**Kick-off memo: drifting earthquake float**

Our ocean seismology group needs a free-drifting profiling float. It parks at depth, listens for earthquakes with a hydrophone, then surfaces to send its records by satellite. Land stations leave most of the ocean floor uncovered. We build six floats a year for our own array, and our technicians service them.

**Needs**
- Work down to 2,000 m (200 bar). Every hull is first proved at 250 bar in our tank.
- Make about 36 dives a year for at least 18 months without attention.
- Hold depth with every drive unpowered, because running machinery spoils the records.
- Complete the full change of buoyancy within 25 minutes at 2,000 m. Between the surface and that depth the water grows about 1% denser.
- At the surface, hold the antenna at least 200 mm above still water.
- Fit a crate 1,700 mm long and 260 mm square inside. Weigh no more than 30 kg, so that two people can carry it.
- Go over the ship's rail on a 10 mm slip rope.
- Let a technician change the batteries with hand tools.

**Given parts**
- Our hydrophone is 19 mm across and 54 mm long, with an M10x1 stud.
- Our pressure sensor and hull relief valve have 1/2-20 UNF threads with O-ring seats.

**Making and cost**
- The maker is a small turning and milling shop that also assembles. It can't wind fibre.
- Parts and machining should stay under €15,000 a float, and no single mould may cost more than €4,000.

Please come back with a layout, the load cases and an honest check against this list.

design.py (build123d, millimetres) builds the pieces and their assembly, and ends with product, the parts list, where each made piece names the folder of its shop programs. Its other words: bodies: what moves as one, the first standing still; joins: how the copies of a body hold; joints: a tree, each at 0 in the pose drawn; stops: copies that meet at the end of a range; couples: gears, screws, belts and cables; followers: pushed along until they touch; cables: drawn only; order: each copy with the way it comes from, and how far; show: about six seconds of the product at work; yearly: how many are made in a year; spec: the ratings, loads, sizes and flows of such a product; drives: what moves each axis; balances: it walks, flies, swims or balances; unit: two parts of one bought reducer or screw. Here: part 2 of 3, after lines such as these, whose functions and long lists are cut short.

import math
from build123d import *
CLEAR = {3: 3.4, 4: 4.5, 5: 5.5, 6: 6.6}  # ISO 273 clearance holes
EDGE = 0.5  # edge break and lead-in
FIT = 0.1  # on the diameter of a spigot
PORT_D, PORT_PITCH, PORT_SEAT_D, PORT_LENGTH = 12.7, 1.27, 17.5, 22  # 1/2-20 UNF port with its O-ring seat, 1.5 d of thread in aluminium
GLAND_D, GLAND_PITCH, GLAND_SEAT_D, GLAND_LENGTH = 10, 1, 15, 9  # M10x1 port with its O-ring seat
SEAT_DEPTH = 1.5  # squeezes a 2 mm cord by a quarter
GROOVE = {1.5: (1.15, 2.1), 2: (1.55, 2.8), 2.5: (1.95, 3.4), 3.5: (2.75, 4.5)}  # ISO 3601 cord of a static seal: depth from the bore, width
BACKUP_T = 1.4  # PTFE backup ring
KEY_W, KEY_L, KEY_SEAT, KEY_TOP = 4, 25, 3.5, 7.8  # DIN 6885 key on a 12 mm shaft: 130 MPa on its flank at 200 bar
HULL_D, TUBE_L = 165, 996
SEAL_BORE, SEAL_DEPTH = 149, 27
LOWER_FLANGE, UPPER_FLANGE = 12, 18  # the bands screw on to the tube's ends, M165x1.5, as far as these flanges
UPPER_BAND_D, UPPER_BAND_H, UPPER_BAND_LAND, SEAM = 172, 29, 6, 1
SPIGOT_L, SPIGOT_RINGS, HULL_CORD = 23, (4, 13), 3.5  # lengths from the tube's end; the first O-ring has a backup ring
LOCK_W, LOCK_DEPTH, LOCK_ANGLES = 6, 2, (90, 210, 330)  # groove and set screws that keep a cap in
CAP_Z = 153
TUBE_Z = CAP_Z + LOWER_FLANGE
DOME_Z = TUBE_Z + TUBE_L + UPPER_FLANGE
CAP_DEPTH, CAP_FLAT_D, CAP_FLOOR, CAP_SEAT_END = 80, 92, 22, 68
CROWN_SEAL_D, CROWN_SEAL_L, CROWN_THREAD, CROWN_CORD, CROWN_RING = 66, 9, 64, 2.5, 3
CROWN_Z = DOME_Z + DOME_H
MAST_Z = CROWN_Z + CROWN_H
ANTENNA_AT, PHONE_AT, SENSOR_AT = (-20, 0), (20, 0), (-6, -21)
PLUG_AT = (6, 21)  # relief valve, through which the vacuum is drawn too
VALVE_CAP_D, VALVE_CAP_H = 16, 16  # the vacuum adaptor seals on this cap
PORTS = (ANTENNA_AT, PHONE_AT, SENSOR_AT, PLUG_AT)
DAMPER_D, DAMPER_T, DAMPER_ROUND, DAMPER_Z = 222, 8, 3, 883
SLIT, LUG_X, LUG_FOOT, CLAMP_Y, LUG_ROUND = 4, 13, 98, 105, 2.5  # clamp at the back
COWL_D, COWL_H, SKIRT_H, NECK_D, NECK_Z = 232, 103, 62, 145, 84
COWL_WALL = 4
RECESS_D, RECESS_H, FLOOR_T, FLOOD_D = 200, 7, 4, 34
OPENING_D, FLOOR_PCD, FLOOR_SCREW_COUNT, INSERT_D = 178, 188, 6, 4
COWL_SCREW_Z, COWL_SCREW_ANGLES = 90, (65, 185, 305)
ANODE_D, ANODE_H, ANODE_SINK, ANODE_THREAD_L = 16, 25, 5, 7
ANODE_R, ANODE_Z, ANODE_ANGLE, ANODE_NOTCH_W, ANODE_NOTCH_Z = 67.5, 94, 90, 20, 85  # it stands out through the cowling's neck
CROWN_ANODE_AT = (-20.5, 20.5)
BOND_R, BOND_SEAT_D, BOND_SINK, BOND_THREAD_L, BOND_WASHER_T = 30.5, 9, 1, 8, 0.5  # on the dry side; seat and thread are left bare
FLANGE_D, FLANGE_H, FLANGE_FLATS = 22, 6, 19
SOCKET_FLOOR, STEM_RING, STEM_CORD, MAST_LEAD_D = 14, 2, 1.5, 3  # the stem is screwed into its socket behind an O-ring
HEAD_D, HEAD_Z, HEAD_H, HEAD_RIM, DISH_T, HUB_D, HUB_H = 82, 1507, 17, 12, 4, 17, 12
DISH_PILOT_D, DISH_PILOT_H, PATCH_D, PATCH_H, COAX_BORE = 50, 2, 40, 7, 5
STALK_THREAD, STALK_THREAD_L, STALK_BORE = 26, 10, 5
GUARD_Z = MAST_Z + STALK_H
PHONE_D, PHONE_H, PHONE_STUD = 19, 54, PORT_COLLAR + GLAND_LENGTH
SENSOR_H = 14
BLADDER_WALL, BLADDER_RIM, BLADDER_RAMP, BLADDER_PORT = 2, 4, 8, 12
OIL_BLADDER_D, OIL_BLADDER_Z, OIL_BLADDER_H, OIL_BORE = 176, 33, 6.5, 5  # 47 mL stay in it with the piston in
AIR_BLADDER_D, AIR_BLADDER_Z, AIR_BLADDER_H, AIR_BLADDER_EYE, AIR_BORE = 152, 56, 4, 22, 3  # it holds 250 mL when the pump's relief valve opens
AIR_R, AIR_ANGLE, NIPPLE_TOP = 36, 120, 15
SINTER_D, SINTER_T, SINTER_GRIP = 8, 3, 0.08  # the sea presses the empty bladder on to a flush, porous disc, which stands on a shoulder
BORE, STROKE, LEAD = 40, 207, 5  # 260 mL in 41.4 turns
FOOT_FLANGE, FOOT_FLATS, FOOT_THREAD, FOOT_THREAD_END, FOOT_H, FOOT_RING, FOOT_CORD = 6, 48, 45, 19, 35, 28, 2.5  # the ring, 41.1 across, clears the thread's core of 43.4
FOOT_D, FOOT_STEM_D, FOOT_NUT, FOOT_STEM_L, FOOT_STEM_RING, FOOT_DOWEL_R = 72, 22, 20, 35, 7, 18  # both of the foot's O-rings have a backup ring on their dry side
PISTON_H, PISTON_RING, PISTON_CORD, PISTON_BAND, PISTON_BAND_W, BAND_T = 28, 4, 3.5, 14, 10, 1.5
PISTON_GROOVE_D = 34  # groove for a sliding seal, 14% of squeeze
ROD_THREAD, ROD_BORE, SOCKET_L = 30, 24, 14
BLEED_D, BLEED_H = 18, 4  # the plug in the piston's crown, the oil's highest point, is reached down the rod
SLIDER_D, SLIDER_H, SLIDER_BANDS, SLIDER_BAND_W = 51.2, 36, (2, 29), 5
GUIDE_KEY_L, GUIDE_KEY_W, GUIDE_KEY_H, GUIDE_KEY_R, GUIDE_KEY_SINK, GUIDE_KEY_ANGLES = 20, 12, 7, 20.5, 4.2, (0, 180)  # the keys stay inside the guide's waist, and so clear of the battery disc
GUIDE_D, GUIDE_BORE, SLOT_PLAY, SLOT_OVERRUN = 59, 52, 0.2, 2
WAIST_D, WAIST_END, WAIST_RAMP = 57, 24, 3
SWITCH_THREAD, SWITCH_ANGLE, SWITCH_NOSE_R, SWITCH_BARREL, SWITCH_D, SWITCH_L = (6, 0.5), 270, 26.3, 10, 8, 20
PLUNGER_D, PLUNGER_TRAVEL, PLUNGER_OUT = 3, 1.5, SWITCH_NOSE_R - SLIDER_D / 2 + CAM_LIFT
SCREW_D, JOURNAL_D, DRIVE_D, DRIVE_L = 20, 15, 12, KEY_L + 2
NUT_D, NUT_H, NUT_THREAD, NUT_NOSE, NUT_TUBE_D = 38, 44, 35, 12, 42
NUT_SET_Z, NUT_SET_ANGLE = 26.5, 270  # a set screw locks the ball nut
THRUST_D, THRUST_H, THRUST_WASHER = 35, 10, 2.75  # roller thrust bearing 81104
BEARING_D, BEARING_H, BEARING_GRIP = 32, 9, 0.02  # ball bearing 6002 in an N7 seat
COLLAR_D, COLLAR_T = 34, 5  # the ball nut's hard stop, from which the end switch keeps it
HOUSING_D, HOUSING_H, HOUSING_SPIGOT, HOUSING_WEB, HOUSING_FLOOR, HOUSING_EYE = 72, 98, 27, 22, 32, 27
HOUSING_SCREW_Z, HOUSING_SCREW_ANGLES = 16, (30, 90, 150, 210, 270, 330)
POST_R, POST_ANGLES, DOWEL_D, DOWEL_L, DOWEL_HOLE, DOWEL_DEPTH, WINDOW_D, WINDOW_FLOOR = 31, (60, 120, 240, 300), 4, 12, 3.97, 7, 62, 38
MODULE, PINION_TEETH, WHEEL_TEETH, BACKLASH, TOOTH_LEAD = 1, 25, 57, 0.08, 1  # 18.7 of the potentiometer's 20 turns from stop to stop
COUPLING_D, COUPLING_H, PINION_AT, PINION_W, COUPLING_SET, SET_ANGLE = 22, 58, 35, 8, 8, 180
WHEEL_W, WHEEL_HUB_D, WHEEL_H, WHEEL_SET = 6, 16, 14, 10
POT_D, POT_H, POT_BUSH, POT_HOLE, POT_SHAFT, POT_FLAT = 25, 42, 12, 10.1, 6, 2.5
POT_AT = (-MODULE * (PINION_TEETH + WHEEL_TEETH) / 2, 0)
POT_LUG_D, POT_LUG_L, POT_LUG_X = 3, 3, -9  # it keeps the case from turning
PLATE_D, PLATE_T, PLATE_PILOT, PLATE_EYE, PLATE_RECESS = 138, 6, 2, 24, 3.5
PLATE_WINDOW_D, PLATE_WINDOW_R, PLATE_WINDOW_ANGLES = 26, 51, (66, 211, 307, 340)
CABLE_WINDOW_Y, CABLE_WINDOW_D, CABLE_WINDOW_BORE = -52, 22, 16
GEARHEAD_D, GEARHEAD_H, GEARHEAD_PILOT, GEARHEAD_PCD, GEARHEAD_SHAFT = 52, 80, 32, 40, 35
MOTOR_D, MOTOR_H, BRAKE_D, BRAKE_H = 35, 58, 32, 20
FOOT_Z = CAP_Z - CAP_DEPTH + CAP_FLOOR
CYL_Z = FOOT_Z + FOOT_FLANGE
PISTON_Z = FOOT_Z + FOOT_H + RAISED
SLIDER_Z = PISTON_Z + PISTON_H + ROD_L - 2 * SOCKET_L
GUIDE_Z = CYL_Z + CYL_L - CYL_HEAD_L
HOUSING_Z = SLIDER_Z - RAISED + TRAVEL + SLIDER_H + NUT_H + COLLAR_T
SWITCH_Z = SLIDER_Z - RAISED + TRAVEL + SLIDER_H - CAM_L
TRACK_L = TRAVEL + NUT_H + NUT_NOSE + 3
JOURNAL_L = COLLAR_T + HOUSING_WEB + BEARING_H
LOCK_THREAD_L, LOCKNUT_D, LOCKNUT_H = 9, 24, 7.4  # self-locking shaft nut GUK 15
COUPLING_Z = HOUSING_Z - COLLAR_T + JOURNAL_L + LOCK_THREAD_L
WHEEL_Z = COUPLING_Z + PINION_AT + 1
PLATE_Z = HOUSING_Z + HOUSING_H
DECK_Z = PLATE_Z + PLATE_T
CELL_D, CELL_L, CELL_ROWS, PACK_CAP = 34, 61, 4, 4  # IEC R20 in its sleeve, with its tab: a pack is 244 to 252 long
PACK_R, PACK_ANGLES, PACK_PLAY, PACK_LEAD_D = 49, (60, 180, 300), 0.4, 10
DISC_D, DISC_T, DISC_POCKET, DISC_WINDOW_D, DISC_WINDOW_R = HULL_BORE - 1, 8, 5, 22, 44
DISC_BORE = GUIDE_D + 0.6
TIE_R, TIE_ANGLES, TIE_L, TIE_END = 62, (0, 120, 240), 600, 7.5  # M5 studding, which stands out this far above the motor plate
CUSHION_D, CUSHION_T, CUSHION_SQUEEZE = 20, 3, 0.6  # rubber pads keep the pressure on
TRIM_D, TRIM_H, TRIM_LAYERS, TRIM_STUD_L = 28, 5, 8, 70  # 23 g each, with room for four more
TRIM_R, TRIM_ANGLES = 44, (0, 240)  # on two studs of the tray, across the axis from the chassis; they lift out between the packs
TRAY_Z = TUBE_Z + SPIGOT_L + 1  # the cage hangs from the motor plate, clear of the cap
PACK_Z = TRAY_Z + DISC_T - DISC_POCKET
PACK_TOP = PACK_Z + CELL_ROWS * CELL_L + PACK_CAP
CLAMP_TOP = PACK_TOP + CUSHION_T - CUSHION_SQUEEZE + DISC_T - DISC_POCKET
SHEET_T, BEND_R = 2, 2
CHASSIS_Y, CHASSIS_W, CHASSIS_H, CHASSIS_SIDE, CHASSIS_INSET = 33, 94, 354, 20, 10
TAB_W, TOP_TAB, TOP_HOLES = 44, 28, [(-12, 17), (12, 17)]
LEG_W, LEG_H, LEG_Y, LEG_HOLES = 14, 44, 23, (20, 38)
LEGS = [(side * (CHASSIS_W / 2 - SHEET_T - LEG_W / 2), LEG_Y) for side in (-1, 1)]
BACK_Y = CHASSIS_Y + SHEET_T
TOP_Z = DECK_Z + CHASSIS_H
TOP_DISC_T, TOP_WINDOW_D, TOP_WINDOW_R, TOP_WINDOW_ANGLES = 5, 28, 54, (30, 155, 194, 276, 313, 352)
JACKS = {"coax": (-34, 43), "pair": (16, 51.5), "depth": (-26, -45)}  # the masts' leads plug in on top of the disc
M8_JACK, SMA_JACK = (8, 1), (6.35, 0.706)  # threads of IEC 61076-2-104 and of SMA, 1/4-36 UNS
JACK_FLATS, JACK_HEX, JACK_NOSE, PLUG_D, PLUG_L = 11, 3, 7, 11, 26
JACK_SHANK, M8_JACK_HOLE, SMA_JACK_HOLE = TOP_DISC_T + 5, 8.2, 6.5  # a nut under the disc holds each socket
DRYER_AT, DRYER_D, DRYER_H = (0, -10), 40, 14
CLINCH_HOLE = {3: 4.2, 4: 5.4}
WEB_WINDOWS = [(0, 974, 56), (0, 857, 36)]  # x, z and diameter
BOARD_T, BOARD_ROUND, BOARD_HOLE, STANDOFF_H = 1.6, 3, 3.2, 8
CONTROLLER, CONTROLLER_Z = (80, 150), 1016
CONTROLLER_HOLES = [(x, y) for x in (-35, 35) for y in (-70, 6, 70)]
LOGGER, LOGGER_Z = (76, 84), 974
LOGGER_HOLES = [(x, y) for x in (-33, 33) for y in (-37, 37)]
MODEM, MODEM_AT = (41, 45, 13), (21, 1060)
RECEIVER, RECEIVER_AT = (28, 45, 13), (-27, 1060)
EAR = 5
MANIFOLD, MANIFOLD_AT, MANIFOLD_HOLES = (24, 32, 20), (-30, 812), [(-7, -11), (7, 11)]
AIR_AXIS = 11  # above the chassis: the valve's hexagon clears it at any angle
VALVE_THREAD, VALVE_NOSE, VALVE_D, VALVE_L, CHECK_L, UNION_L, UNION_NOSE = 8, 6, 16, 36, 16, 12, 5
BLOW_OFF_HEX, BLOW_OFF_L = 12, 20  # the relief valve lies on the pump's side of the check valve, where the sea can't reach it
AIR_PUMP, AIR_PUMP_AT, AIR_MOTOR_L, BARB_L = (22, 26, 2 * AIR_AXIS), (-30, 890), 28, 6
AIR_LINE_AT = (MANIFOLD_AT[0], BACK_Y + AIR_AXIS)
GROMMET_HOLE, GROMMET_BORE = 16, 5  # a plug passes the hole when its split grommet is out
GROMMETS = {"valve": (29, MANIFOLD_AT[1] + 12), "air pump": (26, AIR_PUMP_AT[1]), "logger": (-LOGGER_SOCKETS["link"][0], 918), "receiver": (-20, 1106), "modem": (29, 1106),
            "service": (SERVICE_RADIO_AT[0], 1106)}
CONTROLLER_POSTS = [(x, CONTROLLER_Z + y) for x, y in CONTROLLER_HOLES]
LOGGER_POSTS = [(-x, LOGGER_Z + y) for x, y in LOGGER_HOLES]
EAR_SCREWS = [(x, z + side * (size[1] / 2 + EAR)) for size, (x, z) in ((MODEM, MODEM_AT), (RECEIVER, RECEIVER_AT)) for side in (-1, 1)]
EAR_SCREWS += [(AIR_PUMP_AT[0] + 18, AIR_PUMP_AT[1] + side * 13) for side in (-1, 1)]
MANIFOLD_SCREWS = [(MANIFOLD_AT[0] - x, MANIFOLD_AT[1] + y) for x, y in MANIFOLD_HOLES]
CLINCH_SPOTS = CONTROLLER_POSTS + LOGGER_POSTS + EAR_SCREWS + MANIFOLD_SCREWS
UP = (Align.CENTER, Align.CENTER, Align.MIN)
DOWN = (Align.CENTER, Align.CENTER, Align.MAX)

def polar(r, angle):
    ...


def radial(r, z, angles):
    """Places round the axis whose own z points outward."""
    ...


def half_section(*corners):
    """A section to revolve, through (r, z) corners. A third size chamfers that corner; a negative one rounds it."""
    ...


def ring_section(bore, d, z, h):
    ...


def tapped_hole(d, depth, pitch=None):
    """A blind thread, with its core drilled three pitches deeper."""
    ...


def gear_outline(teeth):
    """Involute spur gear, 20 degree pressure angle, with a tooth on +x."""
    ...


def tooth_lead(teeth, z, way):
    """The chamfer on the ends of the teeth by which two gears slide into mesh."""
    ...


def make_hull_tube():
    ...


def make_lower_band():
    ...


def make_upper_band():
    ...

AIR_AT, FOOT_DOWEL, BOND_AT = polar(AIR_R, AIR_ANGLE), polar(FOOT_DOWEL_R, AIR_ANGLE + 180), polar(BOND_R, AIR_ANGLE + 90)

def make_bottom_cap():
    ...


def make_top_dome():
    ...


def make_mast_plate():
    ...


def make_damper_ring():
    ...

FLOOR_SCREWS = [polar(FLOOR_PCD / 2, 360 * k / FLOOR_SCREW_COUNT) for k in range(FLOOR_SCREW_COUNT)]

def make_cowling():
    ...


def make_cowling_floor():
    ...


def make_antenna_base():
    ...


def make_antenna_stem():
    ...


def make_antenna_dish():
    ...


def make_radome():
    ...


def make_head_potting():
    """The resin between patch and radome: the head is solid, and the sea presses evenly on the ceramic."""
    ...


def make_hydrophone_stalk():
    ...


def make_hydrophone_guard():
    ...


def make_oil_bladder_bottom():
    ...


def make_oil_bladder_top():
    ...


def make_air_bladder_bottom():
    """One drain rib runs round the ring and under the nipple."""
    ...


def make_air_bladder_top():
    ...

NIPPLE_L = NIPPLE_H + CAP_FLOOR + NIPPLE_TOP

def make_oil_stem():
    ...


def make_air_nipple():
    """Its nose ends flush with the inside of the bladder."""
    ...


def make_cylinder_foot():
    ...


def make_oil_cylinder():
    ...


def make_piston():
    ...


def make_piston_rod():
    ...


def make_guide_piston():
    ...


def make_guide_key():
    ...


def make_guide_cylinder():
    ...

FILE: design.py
def make_bearing_housing():
    spigot, r, room, thrust, seat = (GUIDE_BORE - 2 * FIT) / 2, HOUSING_D / 2, GEARHEAD_D / 2, (THRUST_D + FIT) / 2, (BEARING_D - BEARING_GRIP) / 2
    with BuildPart() as housing:
        revolve(half_section((thrust, 0, EDGE), (spigot, 0, EDGE), (spigot, HOUSING_SPIGOT), (r, HOUSING_SPIGOT, 1), (r, HOUSING_H, EDGE), (room, HOUSING_H, EDGE), (room, HOUSING_FLOOR), (seat, HOUSING_FLOOR, EDGE),
                             (seat, HOUSING_WEB), (HOUSING_EYE / 2, HOUSING_WEB), (HOUSING_EYE / 2, HOUSING_WEB - 2), (SCREW_D / 2 + 1, HOUSING_WEB - 2), (SCREW_D / 2 + 1, THRUST_H), (thrust, THRUST_H)), Axis.Z)
        with Locations(*[(side * POT_AT[0], 0, WINDOW_FLOOR) for side in (-1, 1)]):
            Cylinder(WINDOW_D / 2, HOUSING_H, align=UP, mode=Mode.SUBTRACT)
        with Locations(*radial(spigot, HOUSING_SCREW_Z, HOUSING_SCREW_ANGLES)):
            Hole(6 / 2, spigot - SCREW_D / 2)
        with Locations(*[(*polar(POST_R, a), HOUSING_H) for a in POST_ANGLES]):
            tapped_hole(5, 12)
        with Locations((0, POST_R, HOUSING_H)):
            Hole(DOWEL_HOLE / 2, DOWEL_DEPTH)
    return housing.part


def make_thrust_collar():
    bore, hub = (JOURNAL_D + 0.03) / 2, (SCREW_D - 0.03) / 2
    with BuildPart() as collar:
        revolve(half_section((bore, -COLLAR_T, 0.3), (COLLAR_D / 2, -COLLAR_T, EDGE), (COLLAR_D / 2, 0, EDGE), (hub, 0), (hub, HOUSING_WEB, 0.3), (bore, HOUSING_WEB, 0.3)), Axis.Z)
    return collar.part


def make_coupling():
    with BuildPart() as coupling:
        with Locations((0, 0, PINION_AT)):
            add(extrude(gear_outline(PINION_TEETH), PINION_W, mode=Mode.PRIVATE))
        revolve(tooth_lead(PINION_TEETH, PINION_AT + PINION_W, 1), Axis.Z, mode=Mode.SUBTRACT)
        revolve(half_section((0, 0), (COUPLING_D / 2, 0, EDGE), (COUPLING_D / 2, COUPLING_H, EDGE), (0, COUPLING_H)), Axis.Z)
        revolve(half_section((0, 0), (DRIVE_D / 2 + EDGE, 0), (DRIVE_D / 2, EDGE), (DRIVE_D / 2, COUPLING_H - EDGE), (DRIVE_D / 2 + EDGE, COUPLING_H), (0, COUPLING_H)), Axis.Z, mode=Mode.SUBTRACT)
        Box(KEY_TOP, KEY_W, COUPLING_H, align=(Align.MIN, Align.CENTER, Align.MIN), mode=Mode.SUBTRACT)
        with Locations(*radial(COUPLING_D / 2, COUPLING_SET, [SET_ANGLE])):
            Hole(4 / 2, 7)
    return coupling.part


def make_pot_wheel():
    with BuildPart() as wheel:
        extrude(gear_outline(WHEEL_TEETH), WHEEL_W)
        revolve(tooth_lead(WHEEL_TEETH, 0, -1), Axis.Z, mode=Mode.SUBTRACT)
        revolve(half_section((0, 0), (WHEEL_HUB_D / 2, 0), (WHEEL_HUB_D / 2, WHEEL_H, EDGE), (0, WHEEL_H)), Axis.Z)
        revolve(half_section((0, 0), (POT_SHAFT / 2, 0), (POT_SHAFT / 2, WHEEL_H - EDGE), (POT_SHAFT / 2 + EDGE, WHEEL_H), (0, WHEEL_H)), Axis.Z, mode=Mode.SUBTRACT)
        with Locations(*radial(WHEEL_HUB_D / 2, WHEEL_SET, [180])):
            Hole(3 / 2, 7)
    return wheel.part


GEARHEAD_SCREWS = [polar(GEARHEAD_PCD / 2, a) for a in (45, 135, 225, 315)]
POST_SCREWS = [polar(POST_R, a) for a in POST_ANGLES]
TIE_RODS = [polar(TIE_R, a) for a in TIE_ANGLES]
TRIM_AT = [polar(TRIM_R, a) for a in TRIM_ANGLES]


def make_motor_plate():
    pilot, eye = (GEARHEAD_D - FIT) / 2, (GEARHEAD_PILOT + 0.05) / 2
    with BuildPart() as plate:
        revolve(half_section((PLATE_EYE / 2, -PLATE_PILOT), (pilot, -PLATE_PILOT, EDGE), (pilot, 0), (PLATE_D / 2, 0, EDGE), (PLATE_D / 2, PLATE_T, EDGE), (eye, PLATE_T, EDGE),
                             (eye, PLATE_T - PLATE_RECESS), (PLATE_EYE / 2, PLATE_T - PLATE_RECESS)), Axis.Z)
        with Locations(*GEARHEAD_SCREWS, *POST_SCREWS, *LEGS, *TIE_RODS):
            Hole(CLEAR[5] / 2)
        with Locations((0, POST_R)):
            Hole((DOWEL_D + 0.05) / 2)
        with Locations(POT_AT):
            Hole(POT_HOLE / 2)
            with Locations((POT_LUG_X, 0)):
                Hole((POT_LUG_D + FIT) / 2)
        with Locations(AIR_LINE_AT):
            Hole(CLEAR[5] / 2)
        with Locations((0, CABLE_WINDOW_Y)):
            Hole(CABLE_WINDOW_D / 2)
        with Locations(*[polar(PLATE_WINDOW_R, a) for a in PLATE_WINDOW_ANGLES]):
            Hole(PLATE_WINDOW_D / 2)
    return plate.part


# ================================================================ battery cage and chassis
def make_battery_disc():
    with BuildPart() as disc:
        with BuildSketch():
            Circle(DISC_D / 2)
            Circle(DISC_BORE / 2, mode=Mode.SUBTRACT)
        extrude(amount=DISC_T)
        with BuildSketch(Plane.XY.offset(DISC_T)):
            with PolarLocations(PACK_R, len(PACK_ANGLES), PACK_ANGLES[0]):
                SlotCenterToCenter(CELL_D, CELL_D + PACK_PLAY, rotation=90)
        extrude(amount=-DISC_POCKET, mode=Mode.SUBTRACT)
        with Locations(*[polar(PACK_R, a) for a in PACK_ANGLES]):
            Hole(PACK_LEAD_D / 2)
        with Locations(*TIE_RODS, *TRIM_AT):
            Hole(CLEAR[5] / 2)
        with Locations(polar(DISC_WINDOW_R, AIR_ANGLE)):
            Hole(DISC_WINDOW_D / 2)
    return disc.part


def make_trim_weight():
    with BuildPart() as weight:
        revolve(half_section((0, 0), (TRIM_D / 2, 0, EDGE), (TRIM_D / 2, TRIM_H, EDGE), (0, TRIM_H)), Axis.Z)
        Hole(CLEAR[5] / 2)
    return weight.part


def make_chassis_leg():
    with BuildPart() as bar:
        Box(LEG_W, LEG_W, LEG_H, align=UP)
        with Locations(Rot(180, 0, 0)):
            tapped_hole(5, 12)
        with Locations(*[place for z in LEG_HOLES for place in radial(LEG_W / 2, z, [0])]):
            Hole(4 / 2)
    return bar.part


def make_chassis():
    """Its web lies in the XY plane, y up the float, z toward the back; the top tab and the two sides are bent forward."""
    t, outer = SHEET_T, BEND_R + SHEET_T
    with BuildPart() as chassis:
        with BuildSketch(Plane.XZ):
            with Locations((0, t - CHASSIS_SIDE)):
                RectangleRounded(CHASSIS_W, 2 * CHASSIS_SIDE, outer)
                RectangleRounded(CHASSIS_W - 2 * t, 2 * (CHASSIS_SIDE - t), BEND_R, mode=Mode.SUBTRACT)
                Rectangle(2 * CHASSIS_W, 2 * CHASSIS_SIDE, align=(Align.CENTER, Align.MAX), mode=Mode.SUBTRACT)
        extrude(amount=CHASSIS_INSET - CHASSIS_H)
        with BuildSketch(Plane.YZ) as tab:
            Polygon((0, 0), (CHASSIS_H - t, 0), (CHASSIS_H - t, t - TOP_TAB), (CHASSIS_H, t - TOP_TAB), (CHASSIS_H, t), (0, t), align=None)
            for corner, radius in (((CHASSIS_H, t), outer), ((CHASSIS_H - t, 0), BEND_R)):
                fillet(tab.vertices().sort_by_distance((*corner, 0))[0], radius)
        extrude(amount=TAB_W / 2, both=True)
        on_web = lambda spots: Locations(*[(-x, z - DECK_Z) for x, z in spots])
        with on_web(CLINCH_SPOTS):
            Hole(CLINCH_HOLE[3] / 2, t + 1)
        with on_web(GROMMETS.values()):
            Hole(GROMMET_HOLE / 2, t + 1)
        for x, z, size in WEB_WINDOWS:
            with on_web([(x, z)]):
                Hole(size / 2, t + 1)
        with Locations(*[Pos(0, z, LEG_Y - CHASSIS_Y) * Rot(0, 90, 0) for z in LEG_HOLES]):
            Hole(CLEAR[4] / 2)
        with Locations(*[Pos(-x, CHASSIS_H, y - CHASSIS_Y) * Rot(90, 0, 0) for x, y in TOP_HOLES]):
            Hole(CLINCH_HOLE[4] / 2, t + 1)
    return chassis.part


def make_top_disc():
    with BuildPart() as disc:
        with BuildSketch():
            Circle(DISC_D / 2)
            with Locations(*[polar(TOP_WINDOW_R, a) for a in TOP_WINDOW_ANGLES]):
                Circle(TOP_WINDOW_D / 2, mode=Mode.SUBTRACT)
        extrude(amount=TOP_DISC_T)
        with Locations(*TOP_HOLES, DRYER_AT):
            Hole(CLEAR[4] / 2)
        with Locations(JACKS["pair"], JACKS["depth"]):
            Hole(M8_JACK_HOLE / 2)
        with Locations(JACKS["coax"]):
            Hole(SMA_JACK_HOLE / 2)
    return disc.part


def make_air_manifold():
    """A tee: check valve above, air line below, latching valve at the side."""
    w, h, t = MANIFOLD
    with BuildPart() as manifold:
        Box(w, h, t, align=UP)
        with Locations(*MANIFOLD_HOLES):
            Hole(CLEAR[3] / 2)
        for side in (-1, 1):
            with Locations(Pos(0, side * h / 2, AIR_AXIS) * Rot(-90 * side, 0, 0)):
                tapped_hole(5, UNION_NOSE + 2)
                Hole(AIR_BORE / 2, h / 2)
        with Locations(Pos(-w / 2, 0, AIR_AXIS) * Rot(0, -90, 0)):
            tapped_hole(VALVE_THREAD, VALVE_NOSE + 2, 1)
            Hole(AIR_BORE / 2, w / 2)
    return manifold.part


def bare_board(size, holes):
    with BuildPart() as board:
        with BuildSketch():
            RectangleRounded(*size, BOARD_ROUND)
        extrude(amount=BOARD_T)
        with Locations(*holes):
            Hole(BOARD_HOLE / 2)
    return board.part


def make_controller_board():
    return bare_board(CONTROLLER, CONTROLLER_HOLES)


def make_acquisition_board():
    return bare_board(LOGGER, LOGGER_HOLES)


# ================================================================ bought units
def keyseat(z):
    with BuildSketch(Plane.YZ.offset(KEY_SEAT)) as seat:
        with Locations((0, z)):
            SlotOverall(KEY_L, KEY_W, rotation=90)
    return seat.sketch


def make_gearmotor():
    motor, brake = GEARHEAD_H + MOTOR_H, GEARHEAD_H + MOTOR_H + BRAKE_H
    with BuildPart() as case:
        revolve(half_section((DRIVE_D / 2 + 0.05, -3), (GEARHEAD_PILOT / 2, -3, EDGE), (GEARHEAD_PILOT / 2, 0), (GEARHEAD_D / 2, 0, EDGE), (GEARHEAD_D / 2, GEARHEAD_H, 2), (MOTOR_D / 2, GEARHEAD_H),
                             (MOTOR_D / 2, motor, 1), (BRAKE_D / 2, motor), (BRAKE_D / 2, brake, 1), (0, brake), (0, 24.1), (20.1, 24.1), (20.1, 17.9), (DRIVE_D / 2 + 0.05, 17.9)), Axis.Z)
        for z in (16, GEARHEAD_H - 12):
            revolve(ring_section(GEARHEAD_D - 1, GEARHEAD_D, z, 1), Axis.Z, mode=Mode.SUBTRACT)
        with Locations(*GEARHEAD_SCREWS):
            Hole(5 / 2, 11)
    return case.part


def make_gearmotor_shaft():
    with BuildPart() as shaft:
        revolve(half_section((0, -GEARHEAD_SHAFT), (DRIVE_D / 2 - 0.01, -GEARHEAD_SHAFT, EDGE), (DRIVE_D / 2 - 0.01, 18), (20, 18), (20, 24), (0, 24)), Axis.Z)
        extrude(keyseat(DRIVE_L / 2 - GEARHEAD_SHAFT), KEY_W, mode=Mode.SUBTRACT)
    return shaft.part


def make_ball_screw():
    neck = JOURNAL_L + LOCK_THREAD_L
    with BuildPart() as screw:
        revolve(half_section((0, -TRACK_L), (SCREW_D / 2, -TRACK_L, 1.5), (SCREW_D / 2, 0), (JOURNAL_D / 2, 0), (JOURNAL_D / 2, neck, EDGE), (DRIVE_D / 2 - 0.01, neck),
                             (DRIVE_D / 2 - 0.01, neck + DRIVE_L, EDGE), (0, neck + DRIVE_L)), Axis.Z)
        extrude(keyseat(neck + DRIVE_L / 2), KEY_W, mode=Mode.SUBTRACT)
    return screw.part


def make_ball_nut():
    bore = SCREW_D / 2 + 0.05
    with BuildPart() as nut:
        revolve(half_section((bore, -NUT_NOSE), (NUT_THREAD / 2, -NUT_NOSE, 1), (NUT_THREAD / 2, 0), (NUT_D / 2, 0), (NUT_D / 2, NUT_H, 1), (bore, NUT_H)), Axis.Z)
        with BuildSketch(Plane.XZ.offset(NUT_D / 2 - 4)):
            with Locations((0, NUT_H / 2)):
                SlotOverall(34, 6, rotation=65)  # ball return tube
        extrude(amount=7)
        Cylinder(NUT_TUBE_D / 2, 2 * NUT_H, mode=Mode.INTERSECT)
    return nut.part


def make_locknut():
    bore, r = JOURNAL_D / 2, LOCKNUT_D / 2
    with BuildPart() as nut:
        revolve(half_section((bore, 0), (r - 2, 0), (r, 1.2), (r, LOCKNUT_H - 2), (r - 2, LOCKNUT_H - 2), (r - 2, LOCKNUT_H, -1), (bore, LOCKNUT_H)), Axis.Z)
        with PolarLocations(r, 4):
            Box(3.6, 4, LOCKNUT_H, align=UP, mode=Mode.SUBTRACT)
    return nut.part


def make_thrust_rollers():
    """Shaft washer, cage and rollers."""
    with BuildPart() as rollers:
        revolve(ring_section(SCREW_D, THRUST_D - 0.3, 0, THRUST_WASHER), Axis.Z)
        revolve(ring_section(SCREW_D + 2, THRUST_D - 2, THRUST_WASHER, THRUST_H - 2 * THRUST_WASHER), Axis.Z)
    return rollers.part


def plain_ring(bore, d, h, z=0):
    with BuildPart() as ring:
        revolve(ring_section(bore, d, z, h), Axis.Z)
    return ring.part


def split_ring(bore, d, h, z=0):
    with BuildPart() as ring:
        revolve(ring_section(bore, d, z, h), Axis.Z, 356)
    return ring.part


def make_potentiometer():
    bore = POT_SHAFT / 2 + 0.03
    with BuildPart() as case:
        revolve(half_section((bore, -POT_BUSH), (GLAND_D / 2, -POT_BUSH, EDGE), (GLAND_D / 2, 0), (POT_D / 2, 0), (POT_D / 2, POT_H, 1), (0, POT_H), (0, 10.2), (bore, 10.2)), Axis.Z)
        with Locations((POT_LUG_X, 0)):
            Cylinder(POT_LUG_D / 2, POT_LUG_L, align=DOWN)
    return case.part


def make_potentiometer_shaft():
    with BuildPart() as shaft:
        revolve(half_section((0, WHEEL_Z - DECK_Z), (POT_SHAFT / 2 - 0.01, WHEEL_Z - DECK_Z, EDGE), (POT_SHAFT / 2 - 0.01, 10), (0, 10)), Axis.Z)
        with Locations((-POT_FLAT - 1, 0, WHEEL_Z - DECK_Z)):
            Box(2, POT_SHAFT, WHEEL_H, align=UP, mode=Mode.SUBTRACT)
    return shaft.part


def make_end_switch():
    bore, barrel, room = PLUNGER_D / 2 + 0.03, SWITCH_THREAD[0] / 2, SWITCH_BARREL + 2 + PLUNGER_TRAVEL
    with BuildPart() as case:
        revolve(half_section((bore, 0), (barrel, 0, 0.3), (barrel, SWITCH_BARREL), (SWITCH_D / 2, SWITCH_BARREL), (SWITCH_D / 2, SWITCH_L, 1), (0, SWITCH_L),
                             (0, room), (bore + 1, room), (bore + 1, SWITCH_BARREL + 1), (bore, SWITCH_BARREL + 1)), Axis.Z)
    return case.part


def make_switch_plunger():
    r = PLUNGER_D / 2
    with BuildPart() as plunger:
        revolve(half_section((0, r - PLUNGER_OUT), (r, r - PLUNGER_OUT), (r, SWITCH_BARREL + 1), (r + 0.9, SWITCH_BARREL + 1), (r + 0.9, SWITCH_BARREL + 2), (0, SWITCH_BARREL + 2)), Axis.Z)
        with Locations((0, 0, r - PLUNGER_OUT)):
            Sphere(r)
    return plunger.part


def make_battery_pack():
    """Two stacks of cells under a cap that holds the fuse, diodes and thermistor."""
    with BuildPart() as pack:
        with Locations(*[(0, side * CELL_D / 2, row * CELL_L) for side in (-1, 1) for row in range(CELL_ROWS)]):
            add(revolve(half_section((0, 0), (CELL_D / 2 - 0.1, 0, 1.5), (CELL_D / 2 - 0.1, CELL_L, 1.5), (0, CELL_L)), Axis.Z, mode=Mode.PRIVATE))
        Box(CELL_D / 2, CELL_D, CELL_ROWS * CELL_L, align=UP)
        with BuildSketch(Plane.XY.offset(CELL_ROWS * CELL_L)):
            SlotCenterToCenter(CELL_D, CELL_D - 0.2, rotation=90)
        extrude(amount=PACK_CAP)
    return pack.part


def make_hydrophone():
    with BuildPart() as phone:
        revolve(half_section((0, -PHONE_STUD), (GLAND_D / 2, -PHONE_STUD, 0.8), (GLAND_D / 2, 0), (PHONE_D / 2, 0), (PHONE_D / 2, PHONE_H, -6), (0, PHONE_H)), Axis.Z)
    return phone.part


def make_patch_antenna():
    with BuildPart() as patch:
        revolve(half_section((0, 0), (PATCH_D / 2, 0), (PATCH_D / 2, PATCH_H, EDGE), (0, PATCH_H)), Axis.Z)
    return patch.part


def hex_fitting(thread, nose, flats, hex_h, tail_d=0, length=0, bore=0):
    """A threaded nose below z = 0, a hexagon on it and a round tail above."""
    with BuildPart() as fitting:
        with BuildSketch():
            RegularPolygon(flats / 2, 6, major_radius=False)
        extrude(amount=hex_h)
        revolve(half_section((0, -nose), (thread / 2, -nose, EDGE), (thread / 2, 0), (0, 0)), Axis.Z)
        if tail_d:
            revolve(half_section((0, 0), (tail_d / 2, 0), (tail_d / 2, length, EDGE), (0, length)), Axis.Z)
        if bore:
            Hole(bore / 2)
    return fitting.part


def make_check_valve():
    with BuildPart() as valve:
        add(hex_fitting(5, UNION_NOSE, 10, CHECK_L, bore=2))
        with Locations((0, 0, CHECK_L)):
            Hole(5 / 2, UNION_NOSE + 1)
    return valve.part


def lead_jack(thread):
    return hex_fitting(thread, JACK_SHANK, JACK_FLATS, JACK_HEX, thread, JACK_HEX + JACK_NOSE)


def lead_plug(thread):
    r = PLUG_D / 2
    with BuildPart() as body:
        revolve(half_section((0, JACK_NOSE), (thread / 2, JACK_NOSE), (thread / 2, 1), (r, 1, EDGE), (r, PLUG_L - 8), (MAST_LEAD_D / 2 + 1, PLUG_L), (0, PLUG_L)), Axis.Z)
    return body.part

def make_anode():
    with BuildPart() as anode:
        revolve(half_section((0, 0), (ANODE_D / 2 - FIT, 0, EDGE), (ANODE_D / 2 - FIT, ANODE_H, -2), (0, ANODE_H)), Axis.Z)
        with Locations((0, 0, ANODE_H)):
            CounterBoreHole(CLEAR[4] / 2, 8 / 2, ANODE_SINK)
    return anode.part


def make_sintered_disc():
    with BuildPart() as disc:
        revolve(half_section((0, 0), (SINTER_D / 2, 0), (SINTER_D / 2, SINTER_T, EDGE), (0, SINTER_T)), Axis.Z)
    return disc.part


def make_cushion():
    with BuildPart() as pad:
        revolve(half_section((0, 0), (CUSHION_D / 2, 0), (0.42 * CUSHION_D, -CUSHION_T), (0, -CUSHION_T)), Axis.Z)
    return pad.part


def radio_case(size):
    w, h, t = size
    with BuildPart() as case:
        with BuildSketch():
            RectangleRounded(w, h, 2)
        extrude(amount=t)
        with BuildSketch():
            SlotCenterToCenter(h + 2 * EAR, 8, rotation=90)
        extrude(amount=SHEET_T)
        with Locations((0, h / 2 + EAR), (0, -h / 2 - EAR)):
            Hole(CLEAR[3] / 2)
    return case.part


def make_air_pump():
    w, h, t = AIR_PUMP
    with BuildPart() as pump:
        Box(w, h, t, align=UP)
        with Locations(Pos(-w / 2, 0, t / 2) * Rot(0, -90, 0)):
            Cylinder(8, AIR_MOTOR_L, align=UP)
        with Locations(*[Pos(0, side * h / 2, t / 2) * Rot(-90 * side, 0, 0) for side in (-1, 1)]):
            Cylinder(2, BARB_L, align=UP)
        with Locations((-16, 0)):
            Box(12, h + 8, SHEET_T, align=UP)
        with Locations((-18, 13), (-18, -13)):
            Hole(CLEAR[3] / 2)
    return pump.part


def rubber_grommet(bore_d, hole_d, t):
    bore, seat, lip = bore_d / 2, hole_d / 2, hole_d / 2 + 1
    with BuildPart() as grommet:
        revolve(half_section((bore, -1.5), (lip, -1.5, -1), (lip, 0), (seat, 0), (seat, t), (lip, t), (lip, t + 1.5, -1), (bore, t + 1.5)), Axis.Z)
    return grommet.part


# ================================================================ standard parts
def socket_screw(d, length, head_d, head_h, crown=0.4):
    with BuildPart() as screw:
        revolve(half_section((0, -length), (d / 2, -length, 0.12 * d), (d / 2, 0), (head_d / 2, 0), (head_d / 2, head_h, crown), (0, head_h)), Axis.Z)
        with BuildSketch(Plane.XY.offset(head_h)):
            RegularPolygon(0.35 * d, 6, major_radius=False)
        extrude(amount=-0.55 * head_h, mode=Mode.SUBTRACT)
    return screw.part


def cap_screw(d, length):
    return socket_screw(d, length, {3: 5.5, 4: 7, 5: 8.5, 6: 10}[d], d)


def button_screw(d, length):
    head_d, head_h = {3: (5.7, 1.65), 4: (7.6, 2.2), 6: (10.5, 3.3)}[d]
    return socket_screw(d, length, head_d, head_h, -0.85 * head_h)


def set_screw(d, length):
    with BuildPart() as screw:
        revolve(half_section((0, -length), (d / 2, -length, 0.12 * d), (d / 2, 0), (0, 0)), Axis.Z)
        with BuildSketch():
            RegularPolygon(d / 4, 6, major_radius=False)
        extrude(amount=-0.39 * length, mode=Mode.SUBTRACT)
    return screw.part


def hex_nut(d, flats, h, nylon=0):
    with BuildPart() as nut:
        with BuildSketch():
            RegularPolygon(flats / 2, 6, major_radius=False)
        extrude(amount=h)
        revolve(half_section((d / 2, 0), (0.6 * flats, 0, 0.1 * flats), (0.6 * flats, h, 0.1 * flats), (d / 2, h)), Axis.Z, mode=Mode.INTERSECT)
        if nylon:
            revolve(half_section((d / 2, h), (0.47 * flats, h), (0.4 * flats, h + nylon), (d / 2, h + nylon)), Axis.Z)
    return nut.part


def clinch_nut(d, body_d, h):
    with BuildPart() as nut:
        revolve(half_section((d / 2, -0.9), (CLINCH_HOLE[d] / 2, -0.9), (CLINCH_HOLE[d] / 2, 0), (body_d / 2, 0), (body_d / 2, h), (d / 2, h)), Axis.Z)
    return nut.part


def studding(d, length):
    with BuildPart() as rod:
        revolve(half_section((0, -length), (d / 2, -length, 0.12 * d), (d / 2, 0), (0, 0)), Axis.Z)
    return rod.part


def pin(d, z0, z1):
    with BuildPart() as rod:
        revolve(half_section((0, z0), (d / 2, z0, d / 10), (d / 2, z1, d / 10), (0, z1)), Axis.Z)
    return rod.part


def o_ring(bore, cord):
    with BuildPart() as ring:
        Torus((bore + cord) / 2, cord / 2)
    return ring.part


def make_key():
    with BuildPart() as key:
        extrude(keyseat(0), KEY_W)
    return key.part


# ================================================================ assembly
FLIP = Rot(180, 0, 0)


def front(x, z, y=CHASSIS_Y):
    """A place on the chassis that faces the front."""
    return Pos(x, y, z) * Rot(90, 0, 0)


def back(x, z, y=BACK_Y):
    """A place on the chassis that faces the back."""
    return Pos(x, y, z) * Rot(0, 0, 180) * Rot(90, 0, 0)


def in_groove(cord):
    return GROOVE[cord][1] / 2


NIPPLE_Z = AIR_BLADDER_Z + AIR_BLADDER_H
CAP_BOTTOM = CAP_Z - CAP_DEPTH
PHONE_Z = GUARD_Z + STALK_THREAD_L
SHOULDER_Z = HOUSING_Z - COLLAR_T
CONTROLLER_Y = BACK_Y - STANDOFF_H
LOGGER_Y = CHASSIS_Y + STANDOFF_H
NUT_M5_H, THIN_NUT_H, WASHER_M4_T, WASHER_M5_T = 4.7, 2.5, 0.8, 1
CLAMP_AT = Pos(0, CLAMP_Y, DAMPER_Z + DAMPER_T / 2)
ANODE_SEATS = [*radial(ANODE_R, ANODE_Z, [ANODE_ANGLE]), Pos(*CROWN_ANODE_AT, MAST_Z)]
BLEED_Z = PISTON_Z + PISTON_H - SOCKET_L
PATCH_Z = HEAD_Z + DISH_T + DISH_PILOT_H
POTTING_Z = MAST_Z - PORT_LENGTH
JACK_Z = TOP_Z + TOP_DISC_T
TRAY_TOP = TRAY_Z + DISC_T
TRIM_Z = TRAY_TOP + NUT_M5_H
BOND_Z = FOOT_Z + FOOT_FLANGE - BOND_SINK
SWITCH_AT = radial(SWITCH_NOSE_R, SWITCH_Z, [SWITCH_ANGLE])[0]
BLOW_OFF_Z = MANIFOLD_AT[1] + MANIFOLD[1] / 2 + CHECK_L

if __name__ == "__main__":
    battery_disc, trim_weight, guide_key, pack, key, grommet = make_battery_disc(), make_trim_weight(), make_guide_key(), make_battery_pack(), make_key(), rubber_grommet(GROMMET_BORE, GROMMET_HOLE, SHEET_T)
    chassis_leg, anode, cushion, dowel, insert = make_chassis_leg(), make_anode(), make_cushion(), pin(DOWEL_D, 0, DOWEL_L), plain_ring(3, INSERT_D, COWL_WALL, -COWL_WALL)
    nylon_nut, washer_m4 = hex_nut(5, 8, NUT_M5_H, 1.5), plain_ring(4.3, 9, WASHER_M4_T)
    hull_ring, port_ring, gland_ring = o_ring(SEAL_BORE - 2 * GROOVE[HULL_CORD][0], HULL_CORD), o_ring(12.5, 2), o_ring(GLAND_D, 2)  # the hull's rings sit stretched by 2%
    slider_band = split_ring(GUIDE_BORE - 2 * BAND_T - 0.2, GUIDE_BORE - 0.2, SLIDER_BAND_W - 0.2, 0.1)
    nut_m5, trim_stud, union = hex_nut(5, 8, NUT_M5_H), hex_fitting(5, TRIM_STUD_L, 8, 3.5), hex_fitting(5, UNION_NOSE, 8, 8, 6, UNION_L, 2)
    hull_backup = split_ring(SEAL_BORE - 2 * GROOVE[HULL_CORD][0], SEAL_BORE - 0.06, BACKUP_T, SPIGOT_RINGS[0] + GROOVE[HULL_CORD][1])
    tie_rod, thin_nut, washer_m5 = studding(5, TIE_L), hex_nut(5, 8, THIN_NUT_H), plain_ring(5.3, 10, WASHER_M5_T)
    jack, jack_plug = lead_jack(M8_JACK[0]), lead_plug(M8_JACK[0])
    anode_screw = cap_screw(4, 25)
    lock_screw, cowl_screw, floor_screw, housing_screw = set_screw(5, 10), button_screw(4, 12), button_screw(3, 8), button_screw(6, 16)
    screw_m5, screw_m4, screw_m4_short, screw_m3, screw_m3_long = cap_screw(5, 16), cap_screw(4, 12), cap_screw(4, 8), button_screw(3, 6), cap_screw(3, 25)
    standoff, clinch_m3, clinch_m4, nut_m4 = plain_ring(3, CLINCH_HOLE[3], STANDOFF_H), clinch_nut(3, 6.3, 1.5), clinch_nut(4, 7.9, 2), hex_nut(4, 7, 3.2)
    lock_r, manifold_y = (SEAL_BORE - FIT) / 2 - LOCK_DEPTH + 10, AIR_LINE_AT[1]
    assembly = Compound(children=[
        Pos(0, 0, CAP_Z) * make_bottom_cap(),  # Bottom cap-1
        Pos(0, 0, TUBE_Z) * make_hull_tube(),  # Hull tube-1
        Pos(0, 0, CAP_Z) * make_lower_band(),  # Lower band-1
        Pos(0, 0, DOME_Z - UPPER_BAND_H) * make_upper_band(),  # Upper band-1
        Pos(0, 0, DOME_Z) * make_top_dome(),  # Top dome-1
        *[Pos(0, 0, z + way * (s + in_groove(HULL_CORD))) * hull_ring for z, way in ((TUBE_Z, 1), (TUBE_Z + TUBE_L, -1)) for s in SPIGOT_RINGS],  # Hull O-ring
        *[place * hull_backup for place in (Pos(0, 0, TUBE_Z), Pos(0, 0, TUBE_Z + TUBE_L) * FLIP)],  # Hull backup ring
        *[place * lock_screw for z in (CAP_Z + LOWER_FLANGE / 2, DOME_Z - UPPER_FLANGE / 2) for place in radial(lock_r, z, LOCK_ANGLES)],  # Band screw
        Pos(0, 0, DAMPER_Z) * make_damper_ring(),  # Damper ring-1
        *[CLAMP_AT * place * washer_m4 for place in radial(LUG_X, 0, (0, 180))],  # Damper washer
        CLAMP_AT * radial(LUG_X + WASHER_M4_T, 0, [0])[0] * cap_screw(4, 35),  # Damper screw-1
        CLAMP_AT * radial(LUG_X + WASHER_M4_T, 0, [180])[0] * hex_nut(4, 7, 3.2, 1.8),  # Damper nut-1
        Pos(0, 0, 0) * make_cowling(),  # Cowling-1
        *[place * cowl_screw for place in radial(NECK_D / 2, COWL_SCREW_Z, COWL_SCREW_ANGLES)],  # Cowling screw
        *[Pos(x, y, RECESS_H) * FLIP * insert for x, y in FLOOR_SCREWS],  # Floor insert
        Pos(0, 0, RECESS_H - FLOOR_T) * make_cowling_floor(),  # Cowling floor-1
        *[Pos(x, y, RECESS_H - FLOOR_T) * FLIP * floor_screw for x, y in FLOOR_SCREWS],  # Floor screw
        *[seat * anode for seat in ANODE_SEATS],  # Anode
        *[seat * Pos(0, 0, ANODE_H - ANODE_SINK) * anode_screw for seat in ANODE_SEATS],  # Anode screw
        Pos(0, 0, CROWN_Z) * make_mast_plate(),  # Mast plate-1
        Pos(0, 0, CROWN_Z - CROWN_RING - in_groove(CROWN_CORD)) * o_ring(62, CROWN_CORD),  # Plate O-ring-1
        *[Pos(x, y, MAST_Z - SEAT_DEPTH / 2) * port_ring for x, y in PORTS],  # Port O-ring
        Pos(*ANTENNA_AT, MAST_Z) * make_antenna_base(),  # Antenna base-1
        Pos(*ANTENNA_AT, MAST_Z + SOCKET_FLOOR) * make_antenna_stem(),  # Antenna stem-1
        Pos(*ANTENNA_AT, MAST_Z + SOCKET_FLOOR + STEM_RING + in_groove(STEM_CORD)) * o_ring(10.5, STEM_CORD),  # Antenna O-ring-1
        Pos(*ANTENNA_AT, POTTING_Z) * plain_ring(MAST_LEAD_D, COAX_BORE - 0.04, PATCH_Z - POTTING_Z),  # Potting-1
        Pos(*ANTENNA_AT, HEAD_Z) * make_antenna_dish(),  # Antenna dish-1
        Pos(*ANTENNA_AT, PATCH_Z) * make_patch_antenna(),  # Patch antenna-1
        Pos(*ANTENNA_AT, PATCH_Z) * make_head_potting(),  # Head potting-1
        Pos(*ANTENNA_AT, HEAD_Z + DISH_T) * make_radome(),  # Radome-1
        Pos(*PHONE_AT, MAST_Z) * make_hydrophone_stalk(),  # Hydrophone stalk-1
        Pos(*PHONE_AT, PHONE_Z) * make_hydrophone(),  # Hydrophone-1
        Pos(*PHONE_AT, GUARD_Z) * make_hydrophone_guard(),  # Hydrophone guard-1
        Pos(*SENSOR_AT, MAST_Z) * hex_fitting(PORT_D, PORT_LENGTH, FLANGE_FLATS, 8, 18, SENSOR_H),  # Pressure sensor-1
        Pos(*PLUG_AT, MAST_Z) * hex_fitting(PORT_D, PORT_LENGTH, FLANGE_FLATS, FLANGE_H, VALVE_CAP_D, VALVE_CAP_H),  # Vacuum plug-1
        Pos(0, 0, OIL_BLADDER_Z) * make_oil_bladder_top(),  # Oil bladder top-1
        Pos(0, 0, OIL_BLADDER_Z) * FLIP * make_oil_bladder_bottom(),  # Oil bladder bottom-1
        Pos(0, 0, OIL_BLADDER_Z + OIL_BLADDER_H) * make_oil_stem(),  # Oil stem-1
        Pos(0, 0, AIR_BLADDER_Z) * make_air_bladder_top(),  # Air bladder top-1
        Pos(0, 0, AIR_BLADDER_Z) * FLIP * make_air_bladder_bottom(),  # Air bladder bottom-1
        Pos(*AIR_AT, NIPPLE_Z) * make_air_nipple(),  # Air nipple-1
        Pos(*AIR_AT, NIPPLE_Z - BLADDER_WALL) * make_sintered_disc(),  # Sintered disc-1
        Pos(*AIR_AT, FOOT_Z) * hex_nut(GLAND_D, 16, 8.4),  # Nipple nut-1
        Pos(0, 0, FOOT_Z - FOOT_STEM_L + SEAT_DEPTH / 2) * gland_ring,  # Gland O-ring-1
        Pos(*AIR_AT, CAP_BOTTOM + SEAT_DEPTH / 2) * gland_ring,  # Gland O-ring-2
        Pos(*PHONE_AT, PHONE_Z - SEAT_DEPTH / 2) * gland_ring,  # Gland O-ring-3
        Pos(0, 0, BLEED_Z - SEAT_DEPTH / 2) * gland_ring,  # Gland O-ring-4
        Pos(*AIR_AT, NIPPLE_Z + NIPPLE_L) * union,  # Tube fitting-1
        Pos(0, 0, FOOT_Z) * Rot(0, 0, AIR_ANGLE + 90) * make_cylinder_foot(),  # Cylinder foot-1
        Pos(0, 0, FOOT_Z - FOOT_STEM_RING - in_groove(2)) * o_ring(19, 2),  # Stem O-ring-1
        Pos(0, 0, FOOT_Z - FOOT_STEM_RING) * split_ring(FOOT_STEM_D - 2 * GROOVE[2][0], FOOT_STEM_D - 0.06, BACKUP_T),  # Stem backup ring-1
        Pos(0, 0, FOOT_Z + FOOT_RING + BACKUP_T + in_groove(FOOT_CORD)) * o_ring(36, FOOT_CORD),  # Foot O-ring-1
        Pos(0, 0, FOOT_Z + FOOT_RING) * split_ring(BORE - 2 * GROOVE[FOOT_CORD][0], BORE - 0.06, BACKUP_T),  # Foot backup ring-1
        Pos(0, 0, CAP_BOTTOM) * FLIP * hex_nut(FOOT_NUT, 30, 10),  # Foot nut-1
        Pos(*BOND_AT, BOND_Z) * plain_ring(4.3, 8, BOND_WASHER_T),  # Bonding washer-1
        Pos(*BOND_AT, BOND_Z + BOND_WASHER_T) * screw_m4,  # Bonding screw-1
        Pos(0, 0, CYL_Z) * make_oil_cylinder(),  # Oil cylinder-1
        Pos(0, 0, PISTON_Z) * make_piston(),  # Piston-1
        Pos(0, 0, BLEED_Z) * socket_screw(GLAND_D, GLAND_LENGTH + 3, BLEED_D, BLEED_H),  # Bleed plug-1
        Pos(0, 0, PISTON_Z + PISTON_RING + in_groove(PISTON_CORD)) * o_ring(PISTON_GROOVE_D, PISTON_CORD),  # Piston O-ring-1
        Pos(0, 0, PISTON_Z + PISTON_RING + GROOVE[PISTON_CORD][1]) * split_ring(PISTON_GROOVE_D, BORE - 0.06, BACKUP_T),  # Backup ring-1
        Pos(0, 0, PISTON_Z + PISTON_BAND) * split_ring(BORE - 2 * BAND_T - 0.06, BORE - 0.06, PISTON_BAND_W - 0.2, 0.1),  # Piston band-1
        Pos(0, 0, PISTON_Z + PISTON_H - SOCKET_L) * make_piston_rod(),  # Piston rod-1
        Pos(0, 0, SLIDER_Z) * make_guide_piston(),  # Guide piston-1
        *[Pos(0, 0, SLIDER_Z + z) * Rot(0, 0, 90) * slider_band for z in SLIDER_BANDS],  # Guide band
        *[place * guide_key for place in radial(GUIDE_KEY_R, SLIDER_Z + SLIDER_H / 2, GUIDE_KEY_ANGLES)],  # Guide key
        *[place * screw_m4 for place in radial(GUIDE_KEY_R + GUIDE_KEY_H - GUIDE_KEY_SINK, SLIDER_Z + SLIDER_H / 2, GUIDE_KEY_ANGLES)],  # Screw M4x12
        Pos(0, 0, SLIDER_Z + SLIDER_H) * make_ball_nut(),  # Ball nut-1
        radial(NUT_THREAD / 2 + 6, SLIDER_Z + NUT_SET_Z, [NUT_SET_ANGLE])[0] * set_screw(4, 6),  # Ball nut screw-1
        Pos(0, 0, SHOULDER_Z) * make_ball_screw(),  # Ball screw-1
        Pos(0, 0, GUIDE_Z) * make_guide_cylinder(),  # Guide cylinder-1
        SWITCH_AT * make_end_switch(),  # End switch-1
        SWITCH_AT * make_switch_plunger(),  # Switch plunger-1
        SWITCH_AT * Pos(0, 0, WAIST_D / 2 - SWITCH_NOSE_R) * hex_nut(SWITCH_THREAD[0], 10, 3),  # Switch nut-1
        Pos(0, 0, HOUSING_Z) * make_thrust_collar(),  # Thrust collar-1
        Pos(0, 0, HOUSING_Z) * make_thrust_rollers(),  # Thrust rollers-1
        Pos(0, 0, HOUSING_Z) * plain_ring(SCREW_D + 1, THRUST_D, THRUST_WASHER, THRUST_H - THRUST_WASHER),  # Thrust washer-1
        Pos(0, 0, HOUSING_Z) * make_bearing_housing(),  # Bearing housing-1
        *[place * housing_screw for place in radial(GUIDE_D / 2, HOUSING_Z + HOUSING_SCREW_Z, HOUSING_SCREW_ANGLES)],  # Housing screw
        Pos(0, 0, HOUSING_Z + HOUSING_WEB) * plain_ring(JOURNAL_D, 20.4, BEARING_H),  # Bearing inner ring-1
        Pos(0, 0, HOUSING_Z + HOUSING_WEB) * plain_ring(20.5, BEARING_D, BEARING_H),  # Bearing outer ring-1
        Pos(0, 0, SHOULDER_Z + JOURNAL_L) * make_locknut(),  # Locknut-1
        *[Pos(0, 0, z + DRIVE_L / 2) * key for z in (COUPLING_Z, DECK_Z - GEARHEAD_SHAFT)],  # Key
        Pos(0, 0, COUPLING_Z) * make_coupling(),  # Coupling-1
        radial(DRIVE_D / 2 - 0.01 + 5, COUPLING_Z + COUPLING_SET, [SET_ANGLE])[0] * set_screw(4, 5),  # Coupling screw-1
        Pos(0, POST_R, PLATE_Z - DOWEL_DEPTH) * dowel,  # Dowel-1
        Pos(*FOOT_DOWEL, FOOT_Z - DOWEL_DEPTH) * dowel,  # Dowel-2
        Pos(0, 0, PLATE_Z) * make_motor_plate(),  # Motor plate-1
        Pos(0, 0, DECK_Z) * make_gearmotor(),  # Gearmotor-1
        Pos(0, 0, DECK_Z) * make_gearmotor_shaft(),  # Gearmotor shaft-1
        *[Pos(x, y, PLATE_Z - PLATE_PILOT) * FLIP * screw_m5 for x, y in GEARHEAD_SCREWS],  # Screw M5x16
        *[Pos(x, y, DECK_Z) * screw_m5 for x, y in POST_SCREWS],  # Screw M5x16
        *[Pos(x, y, PLATE_Z) * FLIP * screw_m5 for x, y in LEGS],  # Screw M5x16
        *[Pos(x, y, DECK_Z) * chassis_leg for x, y in LEGS],  # Chassis leg
        Pos(0, CABLE_WINDOW_Y, PLATE_Z) * rubber_grommet(CABLE_WINDOW_BORE, CABLE_WINDOW_D, PLATE_T),  # Plate grommet-1
        Pos(*POT_AT, DECK_Z) * make_potentiometer(),  # Potentiometer-1
        Pos(*POT_AT, DECK_Z) * make_potentiometer_shaft(),  # Potentiometer shaft-1
        Pos(*POT_AT, PLATE_Z) * FLIP * hex_nut(GLAND_D, 16, 5),  # Pot nut-1
        Pos(*POT_AT, WHEEL_Z) * make_pot_wheel(),  # Pot wheel-1
        Pos(*POT_AT, WHEEL_Z) * radial(POT_FLAT + 5, WHEEL_SET, [180])[0] * set_screw(3, 5),  # Wheel screw-1
        Pos(0, 0, TRAY_Z) * battery_disc,  # Battery disc-1
        Pos(0, 0, CLAMP_TOP) * Rot(0, 0, 2 * AIR_ANGLE) * FLIP * battery_disc,  # Battery disc-2
        *[Rot(0, 0, a) * Pos(PACK_R, 0, PACK_Z) * pack for a in PACK_ANGLES],  # Battery pack
        *[Rot(0, 0, a) * Pos(PACK_R, side * CELL_D / 2, PACK_TOP) * FLIP * cushion for a in PACK_ANGLES for side in (-1, 1)],  # Pack pad
        *[Pos(x, y, DECK_Z + TIE_END) * tie_rod for x, y in TIE_RODS],  # Tie rod
        *[Pos(x, y, z) * washer_m5 for z in (TRAY_Z - WASHER_M5_T, TRAY_TOP, CLAMP_TOP) for x, y in TIE_RODS],  # Washer M5
        *[Pos(x, y, z) * thin_nut for z in (TRAY_TOP + WASHER_M5_T, PLATE_Z - THIN_NUT_H) for x, y in TIE_RODS],  # Thin nut M5
        *[Pos(x, y, TRAY_Z - WASHER_M5_T) * FLIP * nylon_nut for x, y in TIE_RODS],  # Tie nut
        *[Pos(x, y, z) * nylon_nut for z in (CLAMP_TOP + WASHER_M5_T, DECK_Z) for x, y in TIE_RODS],  # Tie nut
        *[Pos(x, y, TRAY_Z) * FLIP * trim_stud for x, y in TRIM_AT],  # Trim stud
        *[Pos(x, y, TRAY_TOP) * nut_m5 for x, y in TRIM_AT],  # Nut M5
        *[Pos(x, y, TRIM_Z + k * TRIM_H) * trim_weight for k in range(TRIM_LAYERS) for x, y in TRIM_AT],  # Trim weight
        *[Pos(x, y, TRIM_Z + TRIM_LAYERS * TRIM_H) * nylon_nut for x, y in TRIM_AT],  # Tie nut
        back(0, DECK_Z, CHASSIS_Y) * make_chassis(),  # Chassis-1
        *[Pos(0, LEG_Y) * place * screw_m4_short for z in LEG_HOLES for place in radial(CHASSIS_W / 2, DECK_Z + z, (0, 180))],  # Screw M4x8
        *[front(x, z, BACK_Y) * standoff for x, z in CONTROLLER_POSTS],  # Standoff
        *[back(x, z, CHASSIS_Y) * standoff for x, z in LOGGER_POSTS],  # Standoff
        *[front(x, z) * clinch_m3 for x, z in EAR_SCREWS + MANIFOLD_SCREWS],  # Clinch nut M3
        *[Pos(x, y, TOP_Z - SHEET_T) * FLIP * clinch_m4 for x, y in TOP_HOLES],  # Clinch nut M4
        *[back(x, z, CHASSIS_Y) * grommet for x, z in GROMMETS.values()],  # Grommet
        front(0, CONTROLLER_Z, CONTROLLER_Y) * make_controller_board(),  # Controller board-1
        back(0, LOGGER_Z, LOGGER_Y) * make_acquisition_board(),  # Acquisition board-1
        *[front(x, z, CONTROLLER_Y - BOARD_T) * screw_m3 for x, z in CONTROLLER_POSTS],  # Screw M3x6
        *[back(x, z, LOGGER_Y + BOARD_T) * screw_m3 for x, z in LOGGER_POSTS],  # Screw M3x6
        back(*MODEM_AT) * radio_case(MODEM),  # Modem-1
        back(*RECEIVER_AT) * radio_case(RECEIVER),  # GPS receiver-1
        back(*AIR_PUMP_AT) * make_air_pump(),  # Air pump-1
        *[back(x, z, BACK_Y + SHEET_T) * screw_m3 for x, z in EAR_SCREWS],  # Screw M3x6
        back(*MANIFOLD_AT) * make_air_manifold(),  # Air manifold-1
        *[back(x, z, BACK_Y + MANIFOLD[2]) * screw_m3_long for x, z in MANIFOLD_SCREWS],  # Screw M3x25
        Pos(*AIR_LINE_AT, MANIFOLD_AT[1] - MANIFOLD[1] / 2) * FLIP * union,  # Tube fitting-2
        Pos(*AIR_LINE_AT, MANIFOLD_AT[1] + MANIFOLD[1] / 2) * make_check_valve(),  # Check valve-1
        Pos(*AIR_LINE_AT, BLOW_OFF_Z) * hex_fitting(5, UNION_NOSE, 10, BLOW_OFF_HEX, 4, BLOW_OFF_L, 2),  # Relief valve-1
        Pos(MANIFOLD_AT[0] + MANIFOLD[0] / 2, manifold_y, MANIFOLD_AT[1]) * Rot(0, 90, 0) * hex_fitting(VALVE_THREAD, VALVE_NOSE, VALVE_D + 1, 6, VALVE_D, VALVE_L),  # Air valve-1
        Pos(0, 0, TOP_Z) * make_top_disc(),  # Top disc-1
        *[Pos(*JACKS[name], JACK_Z) * jack for name in ("pair", "depth")],  # Lead socket
        *[Pos(*JACKS[name], TOP_Z) * FLIP * hex_nut(M8_JACK[0], 13, 4) for name in ("pair", "depth")],  # Socket nut
        *[Pos(*JACKS[name], JACK_Z + JACK_HEX) * jack_plug for name in ("pair", "depth")],  # Lead plug
        Pos(*JACKS["coax"], JACK_Z) * lead_jack(SMA_JACK[0]),  # Coax socket-1
        Pos(*JACKS["coax"], TOP_Z) * FLIP * hex_nut(SMA_JACK[0], 8, 2.5),  # Coax nut-1
        Pos(*JACKS["coax"], JACK_Z + JACK_HEX) * lead_plug(SMA_JACK[0]),  # Coax plug-1
        *[Pos(x, y, TOP_Z + TOP_DISC_T) * screw_m4 for x, y in TOP_HOLES],  # Screw M4x12
        Pos(*DRYER_AT, TOP_Z + TOP_DISC_T) * plain_ring(CLEAR[4], DRYER_D, DRYER_H),  # Desiccant-1
        Pos(*DRYER_AT, TOP_Z + TOP_DISC_T + DRYER_H) * cap_screw(4, 25),  # Desiccant screw-1
        Pos(*DRYER_AT, TOP_Z) * FLIP * nut_m4,  # Nut M4-1
    ])

# ================================================================ product
HULL_PAINT, BLACK, GREY = "#46dc3c paint", "#1c3436 anodised", "#5f8082 anodised"
AL, DURAL, SS, STEEL, POM = "aluminium 6061-T6", "aluminium 7075-T6", "stainless steel 316", "alloy steel 42CrMo4", "acetal (POM)"
GEARMOTOR = "DC gear motor 15 V 15 W, 4500 rpm, 2000:1, 30 N m, with power-off brake 0.1 N m"
